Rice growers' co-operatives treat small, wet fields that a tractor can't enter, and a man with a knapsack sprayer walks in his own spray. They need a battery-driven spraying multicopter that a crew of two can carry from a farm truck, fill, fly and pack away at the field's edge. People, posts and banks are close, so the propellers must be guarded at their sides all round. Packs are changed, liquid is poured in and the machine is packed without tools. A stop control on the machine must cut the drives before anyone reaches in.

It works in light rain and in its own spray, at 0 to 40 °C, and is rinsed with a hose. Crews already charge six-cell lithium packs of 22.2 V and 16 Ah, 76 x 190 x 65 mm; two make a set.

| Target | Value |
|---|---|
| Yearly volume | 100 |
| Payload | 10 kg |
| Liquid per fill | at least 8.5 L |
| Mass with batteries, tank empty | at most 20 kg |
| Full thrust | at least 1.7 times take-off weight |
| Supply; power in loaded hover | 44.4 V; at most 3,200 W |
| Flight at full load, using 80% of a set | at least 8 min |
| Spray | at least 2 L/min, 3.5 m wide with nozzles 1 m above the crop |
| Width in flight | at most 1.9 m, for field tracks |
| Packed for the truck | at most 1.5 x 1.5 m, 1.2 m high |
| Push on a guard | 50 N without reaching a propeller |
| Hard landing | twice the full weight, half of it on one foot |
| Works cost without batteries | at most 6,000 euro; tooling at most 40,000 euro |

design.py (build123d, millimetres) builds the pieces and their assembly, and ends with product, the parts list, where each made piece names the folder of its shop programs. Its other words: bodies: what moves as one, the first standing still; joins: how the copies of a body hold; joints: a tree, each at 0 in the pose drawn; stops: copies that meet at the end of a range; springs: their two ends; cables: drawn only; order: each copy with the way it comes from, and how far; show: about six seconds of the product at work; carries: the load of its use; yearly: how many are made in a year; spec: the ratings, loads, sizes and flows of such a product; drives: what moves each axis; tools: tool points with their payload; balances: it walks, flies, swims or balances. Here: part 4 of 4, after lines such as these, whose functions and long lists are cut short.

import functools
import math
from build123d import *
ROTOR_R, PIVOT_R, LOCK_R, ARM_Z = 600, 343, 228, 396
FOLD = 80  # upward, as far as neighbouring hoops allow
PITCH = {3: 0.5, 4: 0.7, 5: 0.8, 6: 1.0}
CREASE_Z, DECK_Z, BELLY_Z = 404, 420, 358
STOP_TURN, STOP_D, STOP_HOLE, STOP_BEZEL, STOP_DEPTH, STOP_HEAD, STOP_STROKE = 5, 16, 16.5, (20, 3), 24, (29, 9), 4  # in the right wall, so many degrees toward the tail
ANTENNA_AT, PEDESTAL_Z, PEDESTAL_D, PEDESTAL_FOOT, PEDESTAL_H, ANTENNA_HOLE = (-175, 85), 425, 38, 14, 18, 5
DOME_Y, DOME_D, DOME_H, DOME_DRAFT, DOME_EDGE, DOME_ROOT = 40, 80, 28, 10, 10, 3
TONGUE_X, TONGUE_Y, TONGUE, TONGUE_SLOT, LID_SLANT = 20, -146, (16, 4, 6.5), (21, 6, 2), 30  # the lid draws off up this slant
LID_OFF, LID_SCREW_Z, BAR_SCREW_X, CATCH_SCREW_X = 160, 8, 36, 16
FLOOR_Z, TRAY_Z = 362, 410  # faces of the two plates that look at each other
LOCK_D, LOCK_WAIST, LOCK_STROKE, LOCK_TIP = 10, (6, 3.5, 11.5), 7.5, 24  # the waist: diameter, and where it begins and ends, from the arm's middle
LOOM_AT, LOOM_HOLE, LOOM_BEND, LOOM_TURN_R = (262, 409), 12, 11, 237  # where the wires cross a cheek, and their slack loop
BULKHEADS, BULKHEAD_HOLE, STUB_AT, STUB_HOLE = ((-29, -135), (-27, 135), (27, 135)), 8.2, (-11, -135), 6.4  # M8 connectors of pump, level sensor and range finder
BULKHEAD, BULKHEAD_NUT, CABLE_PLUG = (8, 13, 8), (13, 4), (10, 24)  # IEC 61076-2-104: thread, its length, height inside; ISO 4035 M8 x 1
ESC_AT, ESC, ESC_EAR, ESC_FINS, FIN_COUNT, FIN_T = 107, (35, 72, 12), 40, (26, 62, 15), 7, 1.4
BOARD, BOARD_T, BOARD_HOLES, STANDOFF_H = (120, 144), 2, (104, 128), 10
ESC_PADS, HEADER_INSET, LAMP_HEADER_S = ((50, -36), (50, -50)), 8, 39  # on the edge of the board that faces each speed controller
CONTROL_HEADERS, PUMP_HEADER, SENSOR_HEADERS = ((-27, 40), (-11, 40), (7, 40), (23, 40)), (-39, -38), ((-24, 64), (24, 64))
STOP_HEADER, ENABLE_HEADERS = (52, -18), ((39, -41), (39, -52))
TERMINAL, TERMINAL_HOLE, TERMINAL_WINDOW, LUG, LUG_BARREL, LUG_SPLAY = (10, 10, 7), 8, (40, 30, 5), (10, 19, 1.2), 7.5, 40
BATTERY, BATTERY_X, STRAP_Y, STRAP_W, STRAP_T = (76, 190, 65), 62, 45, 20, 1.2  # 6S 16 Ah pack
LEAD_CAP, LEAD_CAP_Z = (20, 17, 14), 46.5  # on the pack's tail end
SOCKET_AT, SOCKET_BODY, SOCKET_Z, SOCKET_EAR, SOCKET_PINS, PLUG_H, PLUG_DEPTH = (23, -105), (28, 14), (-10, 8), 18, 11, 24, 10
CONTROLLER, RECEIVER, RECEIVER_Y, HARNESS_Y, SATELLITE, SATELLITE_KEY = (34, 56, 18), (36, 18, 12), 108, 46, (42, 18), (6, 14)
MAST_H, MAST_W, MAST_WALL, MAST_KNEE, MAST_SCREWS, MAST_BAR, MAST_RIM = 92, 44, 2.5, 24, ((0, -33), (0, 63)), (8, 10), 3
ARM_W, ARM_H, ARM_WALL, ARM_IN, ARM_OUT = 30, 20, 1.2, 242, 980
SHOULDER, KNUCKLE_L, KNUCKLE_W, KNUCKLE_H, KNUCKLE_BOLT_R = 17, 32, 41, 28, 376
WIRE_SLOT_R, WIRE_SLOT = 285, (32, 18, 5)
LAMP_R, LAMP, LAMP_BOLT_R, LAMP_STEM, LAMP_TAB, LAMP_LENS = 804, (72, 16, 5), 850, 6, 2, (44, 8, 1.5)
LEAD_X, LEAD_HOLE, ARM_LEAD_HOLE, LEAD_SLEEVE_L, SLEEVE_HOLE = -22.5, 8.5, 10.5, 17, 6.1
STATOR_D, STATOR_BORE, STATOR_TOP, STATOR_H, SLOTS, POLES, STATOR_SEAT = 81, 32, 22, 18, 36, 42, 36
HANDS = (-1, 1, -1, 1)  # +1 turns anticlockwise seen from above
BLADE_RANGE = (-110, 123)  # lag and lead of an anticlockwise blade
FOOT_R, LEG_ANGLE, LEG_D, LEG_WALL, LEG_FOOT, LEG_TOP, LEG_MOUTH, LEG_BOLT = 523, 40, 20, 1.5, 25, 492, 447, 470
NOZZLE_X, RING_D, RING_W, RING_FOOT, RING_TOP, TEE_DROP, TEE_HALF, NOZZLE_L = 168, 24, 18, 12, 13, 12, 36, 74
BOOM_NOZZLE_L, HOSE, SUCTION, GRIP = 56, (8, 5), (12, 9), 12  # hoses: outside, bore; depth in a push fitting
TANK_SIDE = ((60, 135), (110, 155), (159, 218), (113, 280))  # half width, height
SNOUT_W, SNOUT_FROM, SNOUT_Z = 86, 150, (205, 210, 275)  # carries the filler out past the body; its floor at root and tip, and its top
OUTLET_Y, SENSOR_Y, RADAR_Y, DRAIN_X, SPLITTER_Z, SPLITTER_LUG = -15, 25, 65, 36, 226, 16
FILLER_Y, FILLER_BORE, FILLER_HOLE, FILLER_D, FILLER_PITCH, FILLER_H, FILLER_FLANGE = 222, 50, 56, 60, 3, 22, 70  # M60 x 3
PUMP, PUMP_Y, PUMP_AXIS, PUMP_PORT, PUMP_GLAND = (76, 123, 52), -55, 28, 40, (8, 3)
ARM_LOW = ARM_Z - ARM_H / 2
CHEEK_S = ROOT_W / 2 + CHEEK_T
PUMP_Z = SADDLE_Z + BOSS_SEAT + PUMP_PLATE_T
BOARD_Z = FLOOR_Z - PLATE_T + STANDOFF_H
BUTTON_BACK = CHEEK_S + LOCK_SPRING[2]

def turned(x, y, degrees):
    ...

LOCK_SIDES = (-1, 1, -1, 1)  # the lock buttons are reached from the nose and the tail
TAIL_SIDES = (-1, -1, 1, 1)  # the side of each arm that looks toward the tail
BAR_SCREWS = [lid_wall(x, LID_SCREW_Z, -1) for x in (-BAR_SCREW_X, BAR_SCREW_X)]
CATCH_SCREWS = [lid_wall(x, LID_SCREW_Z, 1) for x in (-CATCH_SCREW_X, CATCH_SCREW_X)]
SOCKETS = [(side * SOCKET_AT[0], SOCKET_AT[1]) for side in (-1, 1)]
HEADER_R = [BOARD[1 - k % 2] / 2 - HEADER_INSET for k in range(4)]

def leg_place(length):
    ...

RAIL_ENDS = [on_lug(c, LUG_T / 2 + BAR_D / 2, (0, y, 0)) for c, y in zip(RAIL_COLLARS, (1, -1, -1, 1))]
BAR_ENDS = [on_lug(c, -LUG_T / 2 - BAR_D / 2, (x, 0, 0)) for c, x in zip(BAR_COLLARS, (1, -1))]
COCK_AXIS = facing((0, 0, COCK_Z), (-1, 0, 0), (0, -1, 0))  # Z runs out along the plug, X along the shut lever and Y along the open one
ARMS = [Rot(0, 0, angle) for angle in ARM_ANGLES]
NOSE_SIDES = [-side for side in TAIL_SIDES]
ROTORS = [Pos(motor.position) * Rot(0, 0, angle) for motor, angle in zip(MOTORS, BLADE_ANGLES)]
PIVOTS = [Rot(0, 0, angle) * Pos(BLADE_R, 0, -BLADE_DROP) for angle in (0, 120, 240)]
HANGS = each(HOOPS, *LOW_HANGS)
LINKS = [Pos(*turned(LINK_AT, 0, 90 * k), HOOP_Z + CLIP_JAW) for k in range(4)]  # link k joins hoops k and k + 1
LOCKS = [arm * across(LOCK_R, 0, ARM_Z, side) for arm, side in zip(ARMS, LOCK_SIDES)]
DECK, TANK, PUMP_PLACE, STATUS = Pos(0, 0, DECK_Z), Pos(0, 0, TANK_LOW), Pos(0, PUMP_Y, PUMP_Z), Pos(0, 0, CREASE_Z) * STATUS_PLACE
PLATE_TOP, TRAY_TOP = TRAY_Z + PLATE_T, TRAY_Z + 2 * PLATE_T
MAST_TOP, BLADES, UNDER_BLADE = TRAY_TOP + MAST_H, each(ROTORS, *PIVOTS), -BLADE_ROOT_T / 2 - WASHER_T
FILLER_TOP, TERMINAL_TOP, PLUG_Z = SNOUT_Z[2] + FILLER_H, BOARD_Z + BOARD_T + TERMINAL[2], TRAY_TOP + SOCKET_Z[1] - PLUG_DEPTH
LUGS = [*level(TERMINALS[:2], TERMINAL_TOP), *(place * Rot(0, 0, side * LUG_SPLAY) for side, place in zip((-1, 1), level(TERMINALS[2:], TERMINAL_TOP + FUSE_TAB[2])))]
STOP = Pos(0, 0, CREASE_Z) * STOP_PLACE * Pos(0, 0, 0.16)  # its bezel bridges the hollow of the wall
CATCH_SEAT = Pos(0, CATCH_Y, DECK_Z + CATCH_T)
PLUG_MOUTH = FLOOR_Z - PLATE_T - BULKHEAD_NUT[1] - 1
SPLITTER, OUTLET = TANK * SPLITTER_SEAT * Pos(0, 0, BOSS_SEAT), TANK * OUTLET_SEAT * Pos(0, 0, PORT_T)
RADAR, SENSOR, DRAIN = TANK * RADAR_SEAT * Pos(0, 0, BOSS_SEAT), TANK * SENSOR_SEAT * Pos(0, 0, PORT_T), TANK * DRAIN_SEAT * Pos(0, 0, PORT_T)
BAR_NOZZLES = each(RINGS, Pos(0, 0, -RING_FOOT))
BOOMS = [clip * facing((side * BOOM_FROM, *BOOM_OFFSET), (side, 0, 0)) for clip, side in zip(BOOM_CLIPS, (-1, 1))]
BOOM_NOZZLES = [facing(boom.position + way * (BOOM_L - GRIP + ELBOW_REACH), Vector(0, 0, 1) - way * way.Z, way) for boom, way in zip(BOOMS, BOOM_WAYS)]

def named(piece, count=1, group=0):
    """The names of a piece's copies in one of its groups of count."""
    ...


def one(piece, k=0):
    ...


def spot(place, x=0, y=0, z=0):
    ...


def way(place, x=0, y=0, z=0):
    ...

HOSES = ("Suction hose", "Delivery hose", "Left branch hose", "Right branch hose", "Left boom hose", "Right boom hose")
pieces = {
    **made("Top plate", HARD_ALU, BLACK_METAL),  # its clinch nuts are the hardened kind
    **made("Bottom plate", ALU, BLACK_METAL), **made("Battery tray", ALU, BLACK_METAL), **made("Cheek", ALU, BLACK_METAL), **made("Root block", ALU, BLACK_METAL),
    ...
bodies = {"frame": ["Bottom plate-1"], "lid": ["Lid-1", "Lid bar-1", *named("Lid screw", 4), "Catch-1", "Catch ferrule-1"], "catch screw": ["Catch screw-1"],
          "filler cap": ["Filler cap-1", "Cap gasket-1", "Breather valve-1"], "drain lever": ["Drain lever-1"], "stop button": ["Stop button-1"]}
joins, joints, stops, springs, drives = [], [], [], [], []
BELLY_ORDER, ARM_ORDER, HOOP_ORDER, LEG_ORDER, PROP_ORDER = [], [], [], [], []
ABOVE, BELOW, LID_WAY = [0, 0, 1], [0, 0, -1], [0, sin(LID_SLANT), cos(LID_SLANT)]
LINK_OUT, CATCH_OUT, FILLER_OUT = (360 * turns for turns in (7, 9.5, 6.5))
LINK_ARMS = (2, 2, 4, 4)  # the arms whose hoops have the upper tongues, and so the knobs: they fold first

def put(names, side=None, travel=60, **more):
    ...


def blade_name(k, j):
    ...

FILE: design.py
for k, (arm, rotor) in enumerate(zip(ARMS, ROTORS)):
    n, here = k + 1, functools.partial(named, group=k)
    lamps = named("Red lamp" if k in (0, 3) else "Green lamp", 2, (0, 0, 1, 1)[k])
    clips = named("Upper clip" if k % 2 else "Lower clip", 2, k // 2)
    inner, outer, caps, shaft_screws, cheeks = (here(piece, 2) for piece in ("Bearing inner ring", "Bearing outer ring", "Shaft cap", "Shaft screw", "Cheek"))
    tube, knuckle, post, hoop, base, stator, shaft, bell, ring, hub, leg = (
        one(piece, k) for piece in ("Arm", "Knuckle", "Drop post", "Hoop", "Motor base", "Stator", "Motor shaft", "Motor bell", "Magnet ring", "Propeller hub", "Leg"))
    blades, washers, waves = [blade_name(k, j) for j in range(3)], here("Friction washer", 6), here("Wave spring", 3)
    out, inward, left, right = way(arm, 1), way(arm, -1), way(arm, y=1), way(arm, y=-1)
    pin, pin_clips, lock, far_cheek = one("Lock pin", k), here("Lock clip", 2), LOCKS[k], cheeks[LOCK_SIDES[k] < 0]
    tail, nose, down_leg = way(arm, y=TAIL_SIDES[k]), way(arm, y=NOSE_SIDES[k]), way(arm * leg_place(0), z=-1)
    hangs = HANGS[4 * k:4 * k + 4]

    bodies[f"arm {n}"] = [tube, knuckle, post, hoop, base, stator, *lamps, *clips, *outer, *here("Motor sleeve", 4), *here("Motor screw", 4), *here("Insert", 2), *here("Cap screw", 2), *here("Clip screw", 2),
                          *(one(piece, k) for piece in ("Lead grommet", "Arm grommet", "Lamp sleeve", "Knuckle bolt", "Knuckle nut", "Lock block", "Lock block screw", "Lamp bolt", "Lamp nut", "Post bolt", "Post nut", "Post cap", "Preload spring")),
                          one("Lower ring", k), *here("Ring clamp", 8), *here("Ring screw", 4), *here("Ring nut", 4),
                          one("Hoop stay", k), *here("Stay screw", 2), *(one("Link ferrule", m) for m in range(4) if LINK_ARMS[m] == n)]
    bodies[f"rotor {n}"] = [shaft, bell, ring, hub, *inner, *caps, *shaft_screws, *washers, *waves, *here("Hub screw", 3), *here("Blade screw", 3), one("Bearing spacer", k), one("Propeller plate", k)]
    bodies[f"lock pin {n}"], bodies[f"link screw {n}"] = [pin, *pin_clips], here("Link screw")
    bodies.update({f"blade {n}{'abc'[j]}": [blade] for j, blade in enumerate(blades)})
    joins += [[stator, base, "glue"], [ring, bell, "glue"], [outer[1], base, "press"], *([r, shaft, "press"] for r in inner), *([clip, pin, "snap"] for clip in pin_clips),
              [one("Link ferrule", k), one("Upper clip", k), "press"],  # knurled
              [one("Lead grommet", k), base, "press"],  # drawn as squeezed
              *([insert, post, "press"] for insert in here("Insert", 2)),  # knurled and melted in
              *([half, hoop, "clamp"] for half in here("Ring clamp", 8)),
              *([half, one("Lower ring", k), "glue"] for half in here("Ring clamp", 8)[1::2]),  # the outer halves
              *([clip, hoop, "clamp"] for clip in clips), [one("Foot", k), leg, "press"], [one("Arm grommet", k), tube, "snap"], [one("Cheek grommet", k), cheeks[0], "snap"],
              *([cap, "Lower shell-1", "glue"] for cap in here("Pivot cap", 2))]

    # A hoop with the lower tongues rises after its two neighbours.
    folds_first = () if k % 2 else (n % 4 + 1, (n + 2) % 4 + 1)
    freed = {**{f"link {m}": LINK_OUT for m in range(1, 5)}, **{f"lock {m}": LOCK_STROKE for m in (n, *folds_first)}, **{f"fold {m}": FOLD for m in folds_first}}
    joints += [
        {"name": f"fold {n}", "type": "hinge", "on": "frame", "moves": f"arm {n}", "at": spot(arm, PIVOT_R, 0, ARM_Z), "axis": right, "range": [0, FOLD], "after": freed,
         "holds_by": [one("Fold washer", 2 * k), knuckle]},  # friction keeps the arm folded; in flight the lock pin carries it
        {"name": f"rotor {n}", "type": "hinge", "on": f"arm {n}", "moves": f"rotor {n}", "at": spot(rotor, z=-STATOR_TOP), "axis": [0, 0, HANDS[k]]},
        {"name": f"lock {n}", "type": "slide", "on": "frame", "moves": f"lock pin {n}", "at": spot(lock), "axis": way(lock, z=-1), "range": [0, LOCK_STROKE]},
        *({"name": f"blade {n}{'abc'[j]}", "type": "hinge", "on": f"rotor {n}", "moves": f"blade {n}{'abc'[j]}", "at": spot(rotor * pivot), "axis": [0, 0, HANDS[k]], "range": list(BLADE_RANGE),
           "holds_by": [washers[2 * j], blades[j]]} for j, pivot in enumerate(PIVOTS))]
    stops += [{"joint": f"fold {n}", "at": 0, "between": [one("Lock block", k), one("Root block", k)]}, {"joint": f"fold {n}", "at": FOLD, "between": [knuckle, cheeks[0]]}]
    stops += [{"joint": f"lock {n}", "at": at, "between": [clip, far_cheek]} for at, clip in zip((0, LOCK_STROKE), pin_clips)]
    springs.append({"copy": one("Lock spring", k), "from": ["frame", spot(lock, z=CHEEK_S)], "to": [f"lock pin {n}", spot(lock, z=BUTTON_BACK)]})
    for j, blade in enumerate(blades):
        stops += [{"joint": f"blade {n}{'abc'[j]}", "at": at, "between": [blade, other]} for at, other in zip(BLADE_RANGE, (one("Propeller plate", k), blades[(j + HANDS[k]) % 3]))]
    drives.append({"joint": f"rotor {n}", "by": [stator, ring], "rated": 3.4, "peak": 5, "speed": 3850 * 6})

    # The fold is stacked on its pin on the bench, in plain sight. A setting pin lines up the cheeks' lock holes, and the lip is pushed against the lock block, before the cheek bolts are tightened.
    ARM_ORDER += [
        {"group": f"bell {n}", "steps": [put(bell), put(ring, ABOVE), put(shaft, ABOVE), put(caps[1], BELOW), put(shaft_screws[1], BELOW)]},
        {"group": f"motor {n}", "steps": [put(base), put(one("Lead grommet", k), ABOVE), put(stator, BELOW), put([outer[1], inner[1]], BELOW), put(f"@bell {n}", BELOW), put(one("Bearing spacer", k), ABOVE),
                                         put(one("Preload spring", k), ABOVE), put([outer[0], inner[0]], ABOVE), put(caps[0], ABOVE), put(shaft_screws[0], ABOVE)]},
        {"group": f"post {n}", "steps": [put(post), put(here("Insert", 2), BELOW)]},
        {"group": f"arm {n}", "steps": [
            put(tube), put(one("Arm grommet", k), ABOVE), put(one("Lock block", k), inward), put(one("Lock block screw", k), BELOW), put(knuckle, ABOVE), put(one("Pivot pin", k), left, 80),
            put(one("Knuckle bolt", k), tail), put(one("Knuckle nut", k), nose),
            put(here("Motor sleeve", 4), ABOVE), put(f"@motor {n}", BELOW), put(here("Motor screw", 4), ABOVE), put(one("Lamp sleeve", k), left), put(lamps[0], right), put(lamps[1], left),
            put(one("Lamp bolt", k), tail), put(one("Lamp nut", k), nose), put(f"@post {n}", out), put(one("Post bolt", k), tail), put(one("Post nut", k), nose),
            put(here("Fold washer", 2)[0], right), put(here("Fold washer", 2)[1], left), put(cheeks[0], right), put(one("Root block", k), left), put(cheeks[1], left),
            put(here("Cheek bolt", 3), right), put(here("Cheek nut", 3), left), put(one("Cheek grommet", k), right)]},
        put(f"@arm {n}", ABOVE, 160),
        *(put(here(piece, 2)[end], side) for end, side in enumerate((right, left)) for piece in ("Pivot bush", "Conical spring washer", "Pivot screw")),
        {"group": f"lock {n}", "steps": [put(pin), put(one("Lock spring", k), way(lock, z=-1), 80)]}, put(f"@lock {n}", way(lock, z=1), 100), put(pin_clips, ABOVE, 50)]
    BELLY_ORDER += [put(cap, side) for cap, side in zip(here("Pivot cap", 2), (right, left))]
    HOOP_ORDER.insert(0 if k % 2 else len(HOOP_ORDER), [
        {"group": f"hoop {n}", "steps": [put(hoop), put(clips, along=hoop), put(here("Clip screw", 2), BELOW if k % 2 else ABOVE)]},  # its butt is sprung open for the clips
        put(f"@hoop {n}", path=[[0, 0, -14], way(arm, 40, 0, -40), [0, 0, -260]]), put(one("Post cap", k), BELOW), put(here("Cap screw", 2), BELOW),
        put(one("Hoop stay", k), path=[[0, 0, -14], way(arm, 40, 0, -40)]), put(here("Stay screw", 2), BELOW),
        put(one("Lower ring", k), BELOW), *(put(half, way(hangs[j // 2], y=-1 if j % 2 else 1), 20) for j, half in enumerate(here("Ring clamp", 8))),
        *(put(screw, way(hang, y=-1), 25) for screw, hang in zip(here("Ring screw", 4), hangs)),
        *(put(nut, way(hang, y=1), 20) for nut, hang in zip(here("Ring nut", 4), hangs))])
    collars = [one("Collar", c) for c in (k, *{0: (7, 5), 3: (6, 4)}.get(k, ()))]
    joins += [[collar, leg, "clamp"] for collar in collars]
    LEG_ORDER += [{"group": f"leg {n}", "steps": [put(leg), *(put(collar, down_leg, LEG_TOP) for collar in collars), put(one("Foot", k), down_leg, 80)]},
                  put(f"@leg {n}", down_leg, 80), put(one("Leg bolt", k), right, 40), put(one("Leg nut", k), left, 20)]
    # Blades go in threes matched to 0.1 g; each bell and each propeller is balanced to ISO 21940 G 6.3 with putty, which isn't drawn
    PROP_ORDER += [{"group": f"propeller {n}", "steps": [put(hub), put(washers[0::2], BELOW), put(blades, BELOW), put(washers[1::2], BELOW), put(waves, BELOW),
                                                       put(one("Propeller plate", k), BELOW), put(here("Blade screw", 3), BELOW)]},
                   put(f"@propeller {n}", path=[[0, 0, -40], way(arm, 800, 0, -40)]), put(here("Hub screw", 3), BELOW, 30)]  # in under the lower ring, then up

joints += [
    *({"name": f"link {k + 1}", "type": "screw", "on": f"arm {(1, 3, 3, 1)[k]}", "moves": f"link screw {k + 1}", "at": spot(link), "axis": ABOVE, "pitch": PITCH[4], "range": [0, LINK_OUT], "comes_out": True}
      for k, link in enumerate(LINKS)),  # out of the lower tongue; it stays in its ferrule
    {"name": "catch", "type": "screw", "on": "frame", "moves": "catch screw", "at": spot(CATCH_SEAT), "axis": ABOVE, "pitch": PITCH[4], "range": [0, CATCH_OUT], "comes_out": True},  # likewise, out of its post
    {"name": "stop", "type": "slide", "on": "frame", "moves": "stop button", "at": spot(STOP), "axis": way(STOP, z=-1), "range": [0, STOP_STROKE], "holds_by": ["Stop button-1", "Stop switch-1"]},
    {"name": "drain", "type": "hinge", "on": "frame", "moves": "drain lever", "at": spot(DRAIN * COCK_AXIS), "axis": way(DRAIN * COCK_AXIS, z=1), "range": [0, 90], "holds_by": ["Drain lever-1", "Drain cock-1"]},
    {"name": "lid", "type": "slide", "on": "frame", "moves": "lid", "at": [0, TONGUE_Y, DECK_Z], "axis": LID_WAY, "range": [0, LID_OFF], "after": {"catch": CATCH_OUT}, "comes_out": True, "holds_by": "hand"},  # lifted right off
    {"name": "filler", "type": "screw", "on": "frame", "moves": "filler cap", "at": [0, FILLER_Y, FILLER_TOP], "axis": ABOVE, "pitch": FILLER_PITCH, "range": [0, FILLER_OUT], "comes_out": True}]
stops += [{"joint": "lid", "at": 0, "between": ["Catch-1", "Upper shell-1"]}, *({"joint": "stop", "at": at, "between": ["Stop button-1", "Stop switch-1"]} for at in (0, STOP_STROKE))]

HOSE_ENDS = (("Outlet elbow-1", "Pump-1"), ("Pump-1", "Splitter-1"), ("Splitter-1", "Bar nozzle-1"), ("Splitter-1", "Bar nozzle-2"), ("Bar nozzle-1", "Reducer fitting-1"), ("Bar nozzle-2", "Reducer fitting-2"))
BOOM_CLIP_NAMES = ("Left boom clip-1", "Right boom clip-1")
CLINCHED = (("Standoff", 4, "Bottom plate-1"), ("Controller nut", 8, "Bottom plate-1"), ("Tray nut", 8, "Top plate-1"), ("Socket nut", 4, "Battery tray-1"), ("Pump nut", 4, "Pump plate-1"))
joins += [
    *([name, plate, "press"] for piece, count, plate in CLINCHED for name in named(piece, count)),
    ["Catch ferrule-1", "Catch-1", "glue"],
    ["Cap gasket-1", "Filler cap-1", "press"],
    ["Lid gasket-1", "Upper shell-1", "glue"],  # self-adhesive
    *([name, "Distribution board-1", "solder"] for name in named("Power terminal", 4)),
    ["Stub antenna-1", "Bottom plate-1", "snap"], ["Harness grommet-1", "Battery tray-1", "snap"],
    ["Pedestal-1", "Upper shell-1", "glue"], ["Status lamp-1", "Lower shell-1", "glue"], ["Status lens-1", "Status lamp-1", "glue"],
    *([name, "Battery tray-1", "glue"] for name in ("Damping pad-1", "Radio receiver-1")), ["Satellite receiver-1", "Mast-1", "glue"],  # double-sided foam tape
    ["Flight controller-1", "Damping pad-1", "glue"], ["Disc antenna-1", "Pedestal-1", "glue"],  # self-adhesive
    *([one("Battery plug", k), one("Battery socket", k), "press"] for k in range(2)),  # held by its sprung contacts and pulled out by hand
    *([one("Strap", k), other, "tie"] for k in range(4) for other in (one("Battery", k // 2), "Battery tray-1")),  # closed by hook and loop
    *([name, "Tank-1", "weld"] for name in (*named("Tank boss", 6), *named("Tank port", 3), "Filler neck-1")),  # spun in
    *([pad, "Tank-1", "weld"] for pad in named("Tank pad", 2)),  # ultrasonically, as glue doesn't hold on polyethylene
    *([one(hose), end, "press"] for hose, ends in zip(HOSES, HOSE_ENDS) for end in ends),  # held by the push-in fitting's collet and sealed by its O-ring
    *([one("Boom", k), one(fitting, k), "clamp"] for k in range(2) for fitting in ("Reducer fitting", "Boom nozzle")),  # by the fitting's nut and grip ring; the ring isn't drawn
    *([one("Boom", k), clip, "clamp"] for k, clip in enumerate(BOOM_CLIP_NAMES))]

TOWARD_TAIL, TOWARD_NOSE = [0, -1, 0], [0, 1, 0]
order = [
    put("Bottom plate-1"), put([*named("Standoff", 4), *named("Controller nut", 8)], BELOW), put("Stub antenna-1", BELOW), put(named("Bulkhead socket", 3), ABOVE), put(named("Bulkhead nut", 3), BELOW),
    {"group": "belly", "steps": [put("Lower shell-1"), put(["Status lamp-1", "Status lens-1"], way(STATUS, z=1)), *BELLY_ORDER]}, put("@belly", BELOW, 90),
    put(["Stop switch-1", "Stop button-1"], way(STOP, z=1)), put("Switch nut-1", way(STOP, z=-1), 24),
    put(named("Hub post", 7), ABOVE), put(named("Belly screw", 7), BELOW), put(named("Speed controller", 4), ABOVE), put(named("Controller screw", 8), ABOVE),
    {"group": "board", "steps": [put("Distribution board-1"), put(named("Power terminal", 4), ABOVE)]}, put("@board", ABOVE), put(named("Board screw", 4), ABOVE),
    *ARM_ORDER,  # each arm lies on a trestle until the tie bolts are in
    {"group": "top plate", "steps": [put("Top plate-1"), put(named("Tray nut", 8), BELOW)]},
    put("@top plate", ABOVE), put(named("Leg socket", 4), BELOW), put(named("Tie bolt", 8), ABOVE, 90), put(named("Deck spacer", 6), ABOVE),
    {"group": "deck", "steps": [put("Upper shell-1"), put("Pedestal-1", ABOVE), put("Disc antenna-1", ABOVE), put("Lid gasket-1", ABOVE)]},
    put("@deck", ABOVE), put(named("Deck screw", 6), ABOVE), *sum(HOOP_ORDER, []), *(put([one("Link screw", k), one("Link ferrule", k)], ABOVE, 30) for k in range(4)),
    {"group": "tray", "steps": [
        put("Battery tray-1"), put(named("Socket nut", 4), BELOW), put(["Harness grommet-1", *named("Battery socket", 2)], ABOVE), put(named("Socket screw", 4), ABOVE),
        put(["Damping pad-1", "Radio receiver-1"], ABOVE), put("Flight controller-1", ABOVE), put(["Mast-1", *named("Pack stop", 4)], ABOVE), put(named("Fixing screw", 6), BELOW),
        put("Satellite receiver-1", ABOVE)]},
    put("Main fuse-1", ABOVE), put(named("Cable lug", 4), ABOVE), put("@tray", ABOVE), put(named("Tray screw", 8), ABOVE), put(named("Terminal screw", 4), ABOVE),
    {"group": "filler cap", "steps": [put("Filler cap-1"), put("Cap gasket-1", BELOW), put("Breather valve-1", ABOVE)]},
    {"group": "pump plate", "steps": [put("Pump plate-1"), put(named("Pump nut", 4), BELOW)]},
    {"group": "tank", "steps": [
        put("Tank-1"), put([*named("Tank boss", 4), "Filler neck-1"], ABOVE), put(["Tank boss-5", *named("Tank pad", 2)], TOWARD_TAIL), put(["Tank boss-6", *named("Tank port", 3)], BELOW),
        put(named("Tank insert", 4), ABOVE), put("Tank insert-5", TOWARD_TAIL), put("Tank insert-6", BELOW), put(["Drain cock-1", "Drain lever-1"], BELOW),
        put(["Outlet elbow-1", "Level sensor-1"], BELOW), put("Range finder-1", BELOW), put("Boss screw-2", BELOW), put("Splitter-1", TOWARD_TAIL), put("Boss screw-1", TOWARD_TAIL),
        put(named("Hanger stud", 4), ABOVE), put("@pump plate", ABOVE), put(named("Hanger", 4), ABOVE), put("Pump-1", ABOVE), put(named("Pump screw", 4), ABOVE), put("@filler cap", ABOVE),
        put(["Suction hose-1", "Delivery hose-1"], in_place="threaded")]},
    *LEG_ORDER]
for k, (first, last) in enumerate(((0, 1), (3, 2))):
    outside = way(RAIL_ENDS[first], z=1)
    order += [{"group": f"rail {k + 1}", "steps": [put(one("Side rail", k)), put(one("Tube plug", first), TOWARD_TAIL), put(one("Tube plug", last), TOWARD_NOSE)]},
              put(f"@rail {k + 1}", outside, 25), put([one("Rail bolt", c) for c in (first, last)], outside, 40), put([one("Rail nut", c) for c in (first, last)], way(RAIL_ENDS[first], z=-1), 10)]
BAR_FRONT, BAR_BACK = way(BAR_ENDS[0], z=1), way(BAR_ENDS[0], z=-1)
order += [
    put("@tank", BELOW, 320), put(named("Hanger screw", 4), ABOVE, 90), put(named("Cable plug", 3), BELOW, 15),
    {"group": "bar", "steps": [put("Cross bar-1"), put("Nozzle ring-1", [-1, 0, 0], 80), put("Nozzle ring-2", [1, 0, 0], 80), put("Tube plug-5", [-1, 0, 0]), put("Tube plug-6", [1, 0, 0]),
                               *(put([one("Bar nozzle", k), one("Bar tip", k)], BELOW) for k in range(2)), put(named("Nozzle bolt", 2), ABOVE)]},
    put("@bar", BELOW, 150), put(["Rail bolt-5", "Rail bolt-6"], BAR_FRONT, 40), put(["Rail nut-5", "Rail nut-6"], BAR_BACK, 15)]
for k in range(2):
    order += [{"group": f"boom {k + 1}", "steps": [put(one("Boom", k)), put(BOOM_CLIP_NAMES[k], way(BOOMS[k], z=-1)), put(one("Sleeve screw", k), BAR_FRONT), put(one("Sleeve nut", k), BAR_BACK, 8),
                                                   put([one("Reducer fitting", k), one("Reducer nut", k)], way(BOOMS[k], z=-1)),
                                                   put([one(piece, k) for piece in ("Boom nozzle", "Boom tip", "Elbow nut")], way(BOOMS[k], z=1))]},
              put(f"@boom {k + 1}", BAR_FRONT), put(one("Boom washer", k), BAR_FRONT, 30), put(one("Boom bolt", k), BAR_FRONT, 30), put(one("Boom nut", k), BAR_BACK, 15)]
order += [
    put([one(hose) for hose in HOSES[2:]], in_place="threaded"), put(named("Battery", 2), ABOVE, 90), put(named("Strap", 4), in_place="threaded"), put(named("Battery plug", 2), ABOVE, 90),
    {"group": "lid", "steps": [put("Lid-1"), put("Lid bar-1", way(BAR_SCREWS[0], z=1)), put(named("Lid screw", 2), way(BAR_SCREWS[0], z=-1), 20),
                               put("Catch-1", way(CATCH_SCREWS[0], z=1)), put(named("Lid screw", 2, 1), way(CATCH_SCREWS[0], z=-1), 20)]},
    put("@lid", LID_WAY, LID_OFF), put(["Catch screw-1", "Catch ferrule-1"], ABOVE), *PROP_ORDER]


def cable(size, finish, *points, frame=Pos()):
    """Points are (body, place) or (body, place, direction), in that frame."""
    through = []
    for k, (body, at, *given) in enumerate(points):
        heading = Vector(given[0]) if given else (Vector(points[k + 1][1]) - Vector(at)).normalized() + (Vector(at) - Vector(points[k - 1][1])).normalized()
        through.append([body, spot(frame, *at), way(frame, *heading.normalized())])
    return {"d": size, "finish": finish, "through": through}


def fixed(*points):
    return [("frame", *p) if isinstance(p[0], (tuple, list)) else ("frame", p) for p in points]


# Rails: 44.4 V (50.4 V full), 79 A in hover and 220 A for seconds, from two 6S packs. Each has a short pair of 8 AWG leads to screw terminals on the distribution board,
#        where the 150 A main fuse joins them in series. The pairs lie at the tail, away from the compass, and the fuse over the planes' return current.
#        Three step-down converters on the board, each behind a fuse of its own: 5 V 3 A for the flight controller and its receivers alone; a second 5 V 3 A for the controller's
#        spare input and, through a resettable 0.2 A fuse each, the level sensor and the range finder; 12 V 3 A for the lamps.
# Motors 1 to 4: an 80 A speed controller each, fed by a 12 AWG pair and a signal lead from the board; three phase wires through the arm. They sense the rotor from the windings.
# Pump: 44.4 V 2 A through the board's 3 A fuse, with its speed signal. Lamps: 12 V from the board, through each arm. The tank's three cables unplug under the belly.
# Level sensor and range finder: by the board and its harness to the flight controller. Satellite receiver, radio receiver, disc antenna and status lamp: straight to the flight controller.
# Stop: each of the stop button's two contacts lies in one pack's enable loop, by way of the board and the battery connector's signal pins. Pressed, it opens both packs' switches,
#       so packs are changed and the lid is shut with the drives dead. The transmitter's arming switch stops motors and pump from afar.
# Each speed controller's leads have bullet connectors, and cables are tied to the posts, hangers and mast; neither is drawn
RED, DARK, GREY, PADS = "#c0281e rubber", "black rubber", "grey rubber", BOARD_Z + BOARD_T
ESC_PORTS = FLOOR_Z + ESC[2] - 3
X, Y, Z, BACK, DOWNWARD = (1, 0, 0), (0, 1, 0), (0, 0, 1), (0, -1, 0), (0, 0, -1)
# Three phase wires and the lamps' pair: place in the cheek's grommet (outward, up), height in the slack loop, place across the arm
LANES = ((-1.8, -0.9, 409, 5.4), (1.8, -0.9, 412.5, 1.8), (0, 2.3, 416, -1.8), (-2.7, 1.8, 418.6, -4.5), (2.7, 1.8, 420.4, -6.3))
cables = []
for k, arm in enumerate(ARMS):
    moving, face, above_pin, end = f"arm {k + 1}", arm * Rot(0, 0, -45), ARM_Z + 6.3, ESC[1] / 2

    def through_root(lane):
        """Past the root block, in through the cheek, round the loop that pays out as the arm folds, and down into the arm."""
        (outward, up, loop_z, s), beside, near = LANES[lane], -31 - 3.6 * min(lane, 2.8), 3 - LOOM_BEND
        r, z = LOOM_AT[0] + outward, LOOM_AT[1] + up
        rise = (loop_z - z) / (3 * LOOM_BEND)
        return [*fixed((170, beside - 3, 396), ((LOCK_R, beside, CREASE_Z + 3), X), ((r - LOOM_BEND - 2, -CHEEK_S - LOOM_BEND - 1, z - 1), (1, 0, 0.1)), ((r, -CHEEK_S + 0.5, z), (0, 1, 0.05)),
                       ((r - LOOM_BEND - 1, near, (z + loop_z) / 2), (-1, 0, rise)), ((LOOM_TURN_R, near + LOOM_BEND, loop_z), (0, 1, rise / 2)), ((LOOM_TURN_R + LOOM_BEND, near + 2 * LOOM_BEND, loop_z), X)),
                (moving, (WIRE_SLOT_R - 3, s, ARM_Z + ARM_H / 2), (1, 0, -0.45)), (moving, (WIRE_SLOT_R + 18, s, above_pin - 0.8), X), (moving, (PIVOT_R, s, above_pin), X), (moving, (KNUCKLE_BOLT_R, s, above_pin), X)]

    for lane, (dx, s) in enumerate(((1, 1.75), (-2, 0), (1, -1.75))):
        lead_r = ROTOR_R + LEAD_X + dx
        cables.append(cable(3.4, DARK, ("frame", (*turned(ESC_AT - 2 + 6 * lane, end, -45), ESC_PORTS), (1, 1, 0)), ("frame", (128, -38 - 4.2 * lane, 380)), *through_root(lane),
                            (moving, (lead_r - 50, 2 * s, ARM_Z + 2), X), (moving, (lead_r - 13, s, ARM_Z + 2), X), (moving, (lead_r, s, ARM_LOW - 1), DOWNWARD),
                            (moving, (lead_r, s, ARM_LOW - STATOR_TOP), DOWNWARD), frame=arm))
    for core, colour in ((1, RED), (-1, DARK)):
        cables.append(cable(1.7, colour, ("frame", (*turned(HEADER_R[k], LAMP_HEADER_S + core, -45), PADS), Z), ("frame", (*turned(HEADER_R[k] + 22, 44 + core, -45), 397)),
                            ("frame", (130, core - 42, 394)), *through_root(3 + (core < 0)), (moving, (ROTOR_R - 30, core, above_pin), X), (moving, (ROTOR_R + 30, core, above_pin), X),
                            (moving, (LAMP_R - 11, 0, ARM_Z + core), X), (moving, (LAMP_R - 1, -ARM_W / 2 + ARM_WALL, ARM_Z + core), BACK), frame=arm))
        cables.append(cable(1.7, colour, *[(moving, (LAMP_R + 1, s * (ARM_W / 2 - ARM_WALL), ARM_Z + core), Y) for s in (-1, 1)], frame=arm))
    for (x, y), colour, lane in zip(ESC_PADS, (RED, DARK), (0, 1)):
        cables.append(cable(4.4, colour, *fixed(((x, y, PADS), Z), ((x + 12 + lane, y - 12 + 2 * lane, PADS + 17), (1, -1 + 0.2 * lane, 0)), ((81 + 7 * lane, -56 - 11 * lane, PADS + 10), (1, 0, -0.45)),
                                                ((ESC_AT - 9 + 9 * lane, -end, ESC_PORTS), Y)), frame=face))
    cables.append(cable(3, GREY, *fixed(((HEADER_R[k], 0, PADS), Z), ((ESC_AT - 12, 0, FLOOR_Z + ESC[2]), DOWNWARD)), frame=face))
PLUG_TOP, SOCKET_FOOT, CAP_SIDE, LEAD_Z = PLUG_Z + PLUG_H, TRAY_TOP + SOCKET_Z[0], BATTERY_X - LEAD_CAP[0] / 2, TRAY_TOP + LEAD_CAP_Z
for side, (x, y), header, lugs in zip((-1, 1), SOCKETS, ENABLE_HEADERS, ((LUGS[2], LUGS[0]), (LUGS[1], LUGS[3]))):
    for pin, colour, lug in zip((-1, 1), (RED, DARK), lugs):
        cables.append(cable(6.5, colour, *fixed(((x + pin * SOCKET_PINS / 2, y, PLUG_TOP), Z), ((side * CAP_SIDE, y, LEAD_Z - 3.6 * pin * side), (side, 0, 0)))))
        alongside = [((side * 31, y + 21, TERMINAL_TOP + 4.5), (side * 0.1, 1, 0))] if pin == side else []
        cables.append(cable(6.5, colour, *fixed(((x + pin * SOCKET_PINS / 2, y, SOCKET_FOOT), DOWNWARD), *alongside, (spot(lug, 0, -LUG[1], LUG_BARREL / 2), way(lug, y=1)))))
    cables.append(cable(2, GREY, *fixed(((x, y + 4, PLUG_TOP), Z), ((side * CAP_SIDE, y + 6, LEAD_Z), (side, 0, 0)))))
    cables.append(cable(2, GREY, *fixed(((x, y + 4, SOCKET_FOOT), DOWNWARD), ((x + 4, y + 18, 393 - side), (1 - side / 2, 1, 0)), ((header[0] - 6, header[1] - 12, 393 - side), (0.6, 1, 0)),
                                        ((*header, PADS), DOWNWARD))))
FC_END, FC_TOP, FC_PORTS, SLOT_Y = CONTROLLER[1] / 2, TRAY_TOP + 3 + CONTROLLER[2], TRAY_TOP + 14, HARNESS_Y - 2
RECEIVER_END, UNDER_TRAY = RECEIVER_Y - RECEIVER[1] / 2, TRAY_Z - 8


def to_controller(x):
    """Up through the tray, and into the flight controller's nose end."""
    return ((x, SLOT_Y, PLATE_TOP), Z), ((x, FC_END, FC_PORTS), BACK)


cables += [
    *(cable(size, GREY, *fixed(((*header, PADS), Z), *to_controller(x))) for header, size, x in zip(CONTROL_HEADERS, (3, 4.5, 3, 3), (-8.5, -4, 0.5, 4.5))),
    cable(3, GREY, *fixed((spot(STATUS, z=-7.6), way(STATUS, z=-1)), ((30, -138, 394), (1, 0.8, 0)), ((52, -96, UNDER_TRAY + 3), Y), ((46, -40, UNDER_TRAY + 3), (-0.2, 1, 0)),
                          ((12, 22, UNDER_TRAY - 4), (-0.2, 1, -0.2)), *to_controller(8.5))),
    cable(1.8, DARK, *fixed(((*ANTENNA_AT, PEDESTAL_Z), DOWNWARD), ((*ANTENNA_AT, 410), DOWNWARD), ((-160, 74, 402), (1, -0.8, 0)), ((-110, 40, 404), X), ((-26, SLOT_Y, UNDER_TRAY), X), *to_controller(-12.5))),
    cable(1.8, DARK, *fixed(((*STUB_AT, FLOOR_Z + 3), Z), ((-6, -116, 390), (0.2, 1, 0.5)), ((6, -80, UNDER_TRAY + 2), Y), ((7, 0, UNDER_TRAY + 4), Y), ((13, 34, UNDER_TRAY + 2), Y), ((12.5, HARNESS_Y + 4, PLATE_TOP), Z),
                            ((12.5, HARNESS_Y + 18, FC_PORTS), Y), ((12.5, RECEIVER_END, TRAY_TOP + 7), Y))),
    *(cable(1.5, colour, *fixed(((x, RECEIVER_END, TRAY_TOP + 7), BACK), ((x, FC_END + 8, FC_TOP + 8), BACK), ((x, FC_END - 4, FC_TOP), DOWNWARD))) for x, colour in ((-9.6, DARK), (-8, RED), (-6.4, GREY))),
    cable(3, DARK, *fixed(((0, DOME_Y + SATELLITE_KEY[1], MAST_TOP - 2 * MAST_WALL), DOWNWARD), ((0, FC_END - 4, FC_TOP), DOWNWARD))),
    cable(3.5, GREY, *fixed((spot(STOP, z=-STOP_DEPTH), way(STOP, z=-1)), ((72, STOP_HEADER[1], 392), (-1, 0, 0)), ((*STOP_HEADER, PADS), DOWNWARD))),
    cable(4.5, DARK, *fixed(((*PUMP_HEADER, PADS), Z), ((-41, -62, 398), BACK), ((-43, -106, 398), BACK), ((*BULKHEADS[0], FLOOR_Z + BULKHEAD[2]), DOWNWARD))),
    cable(4.5, DARK, *fixed(((*BULKHEADS[0], PLUG_MOUTH - CABLE_PLUG[1]), DOWNWARD), ((-21, -143, 309), (0.8, -0.2, -1)), ((0, PUMP_Y - PUMP[1] / 2 - PUMP_GLAND[1], PUMP_Z + PUMP_AXIS), Y)))]
for (x, y), header, under_tank in zip(BULKHEADS[1:], SENSOR_HEADERS, ([(spot(SENSOR, z=14), DOWNWARD), ((-24, SENSOR_Y + 16, 98), (-0.6, 1, 0)), ((-44, 110, 120), Y)],
                                                                      [(spot(RADAR, -14, 40, 8), Y), ((40, 130, 134), (0.5, 1, 0.8))])):
    beside = math.copysign(SNOUT_W / 2 + 9, x)
    cables.append(cable(3, DARK, *fixed(*under_tank, ((beside, 176, 196), (0, 0.2, 1)), ((beside, 176, 262), Z), (((beside + x) / 2, 152, 296), (-x / 60, -1, 0.8)), ((x, y, PLUG_MOUTH - CABLE_PLUG[1]), Z))))
    cables.append(cable(3, DARK, *fixed(((x, y, FLOOR_Z + BULKHEAD[2]), Z), ((x, 116, 388), BACK), ((x, 82, 388), BACK), ((*header, PADS), DOWNWARD))))

product = {
    "name": "Hoop-guarded four-rotor paddy sprayer",
    "yearly": 100,
    "pieces": pieces, "bodies": bodies, "joins": joins, "joints": joints, "stops": stops, "springs": springs, "drives": drives, "cables": cables, "order": order,
    "balances": True,
    "tools": [{"on": "Tank-1", "at": [0, 0, TANK_SIDE[2][1]], "payload_kg": 10}],
    "carries": [{"on": ["Tank-1"], "newtons": 98}],  # the tank takes 9.8 L
    "show": [{"light": True, "seconds": 0.3}, {"move": {f"rotor {n}": 360 for n in range(1, 5)}, "seconds": 0.8},
             {"move": {f"rotor {n}": 2520 for n in range(1, 5)}, "seconds": 2.8, "steady": True},
             {"move": {**{f"link {n}": LINK_OUT for n in range(1, 5)}, **{f"lock {n}": LOCK_STROKE for n in range(1, 5)}}, "seconds": 0.5},
             {"move": {"fold 2": FOLD, "fold 4": FOLD}, "seconds": 1}, {"move": {"fold 1": FOLD, "fold 3": FOLD}, "seconds": 1}],
    "spec": {"grams": 18800, "size": [1690, 1690, 540], "volts": 44.4, "watts": 3500,
             "loads": [{"on": "Motor base-1", "newtons": 135, "way": ABOVE}],  # full thrust; the blades' pulls, 1350 N each, cancel in the hub
             "flows": [{"of": "water", "bar": 3, "in": spot(OUTLET, z=-8), "out": spot(nozzle, z=-length - 10.5), "bore": 1.4}
                       for nozzles, length in ((BAR_NOZZLES, NOZZLE_L), (BOOM_NOZZLES, BOOM_NOZZLE_L)) for nozzle in nozzles]},
}
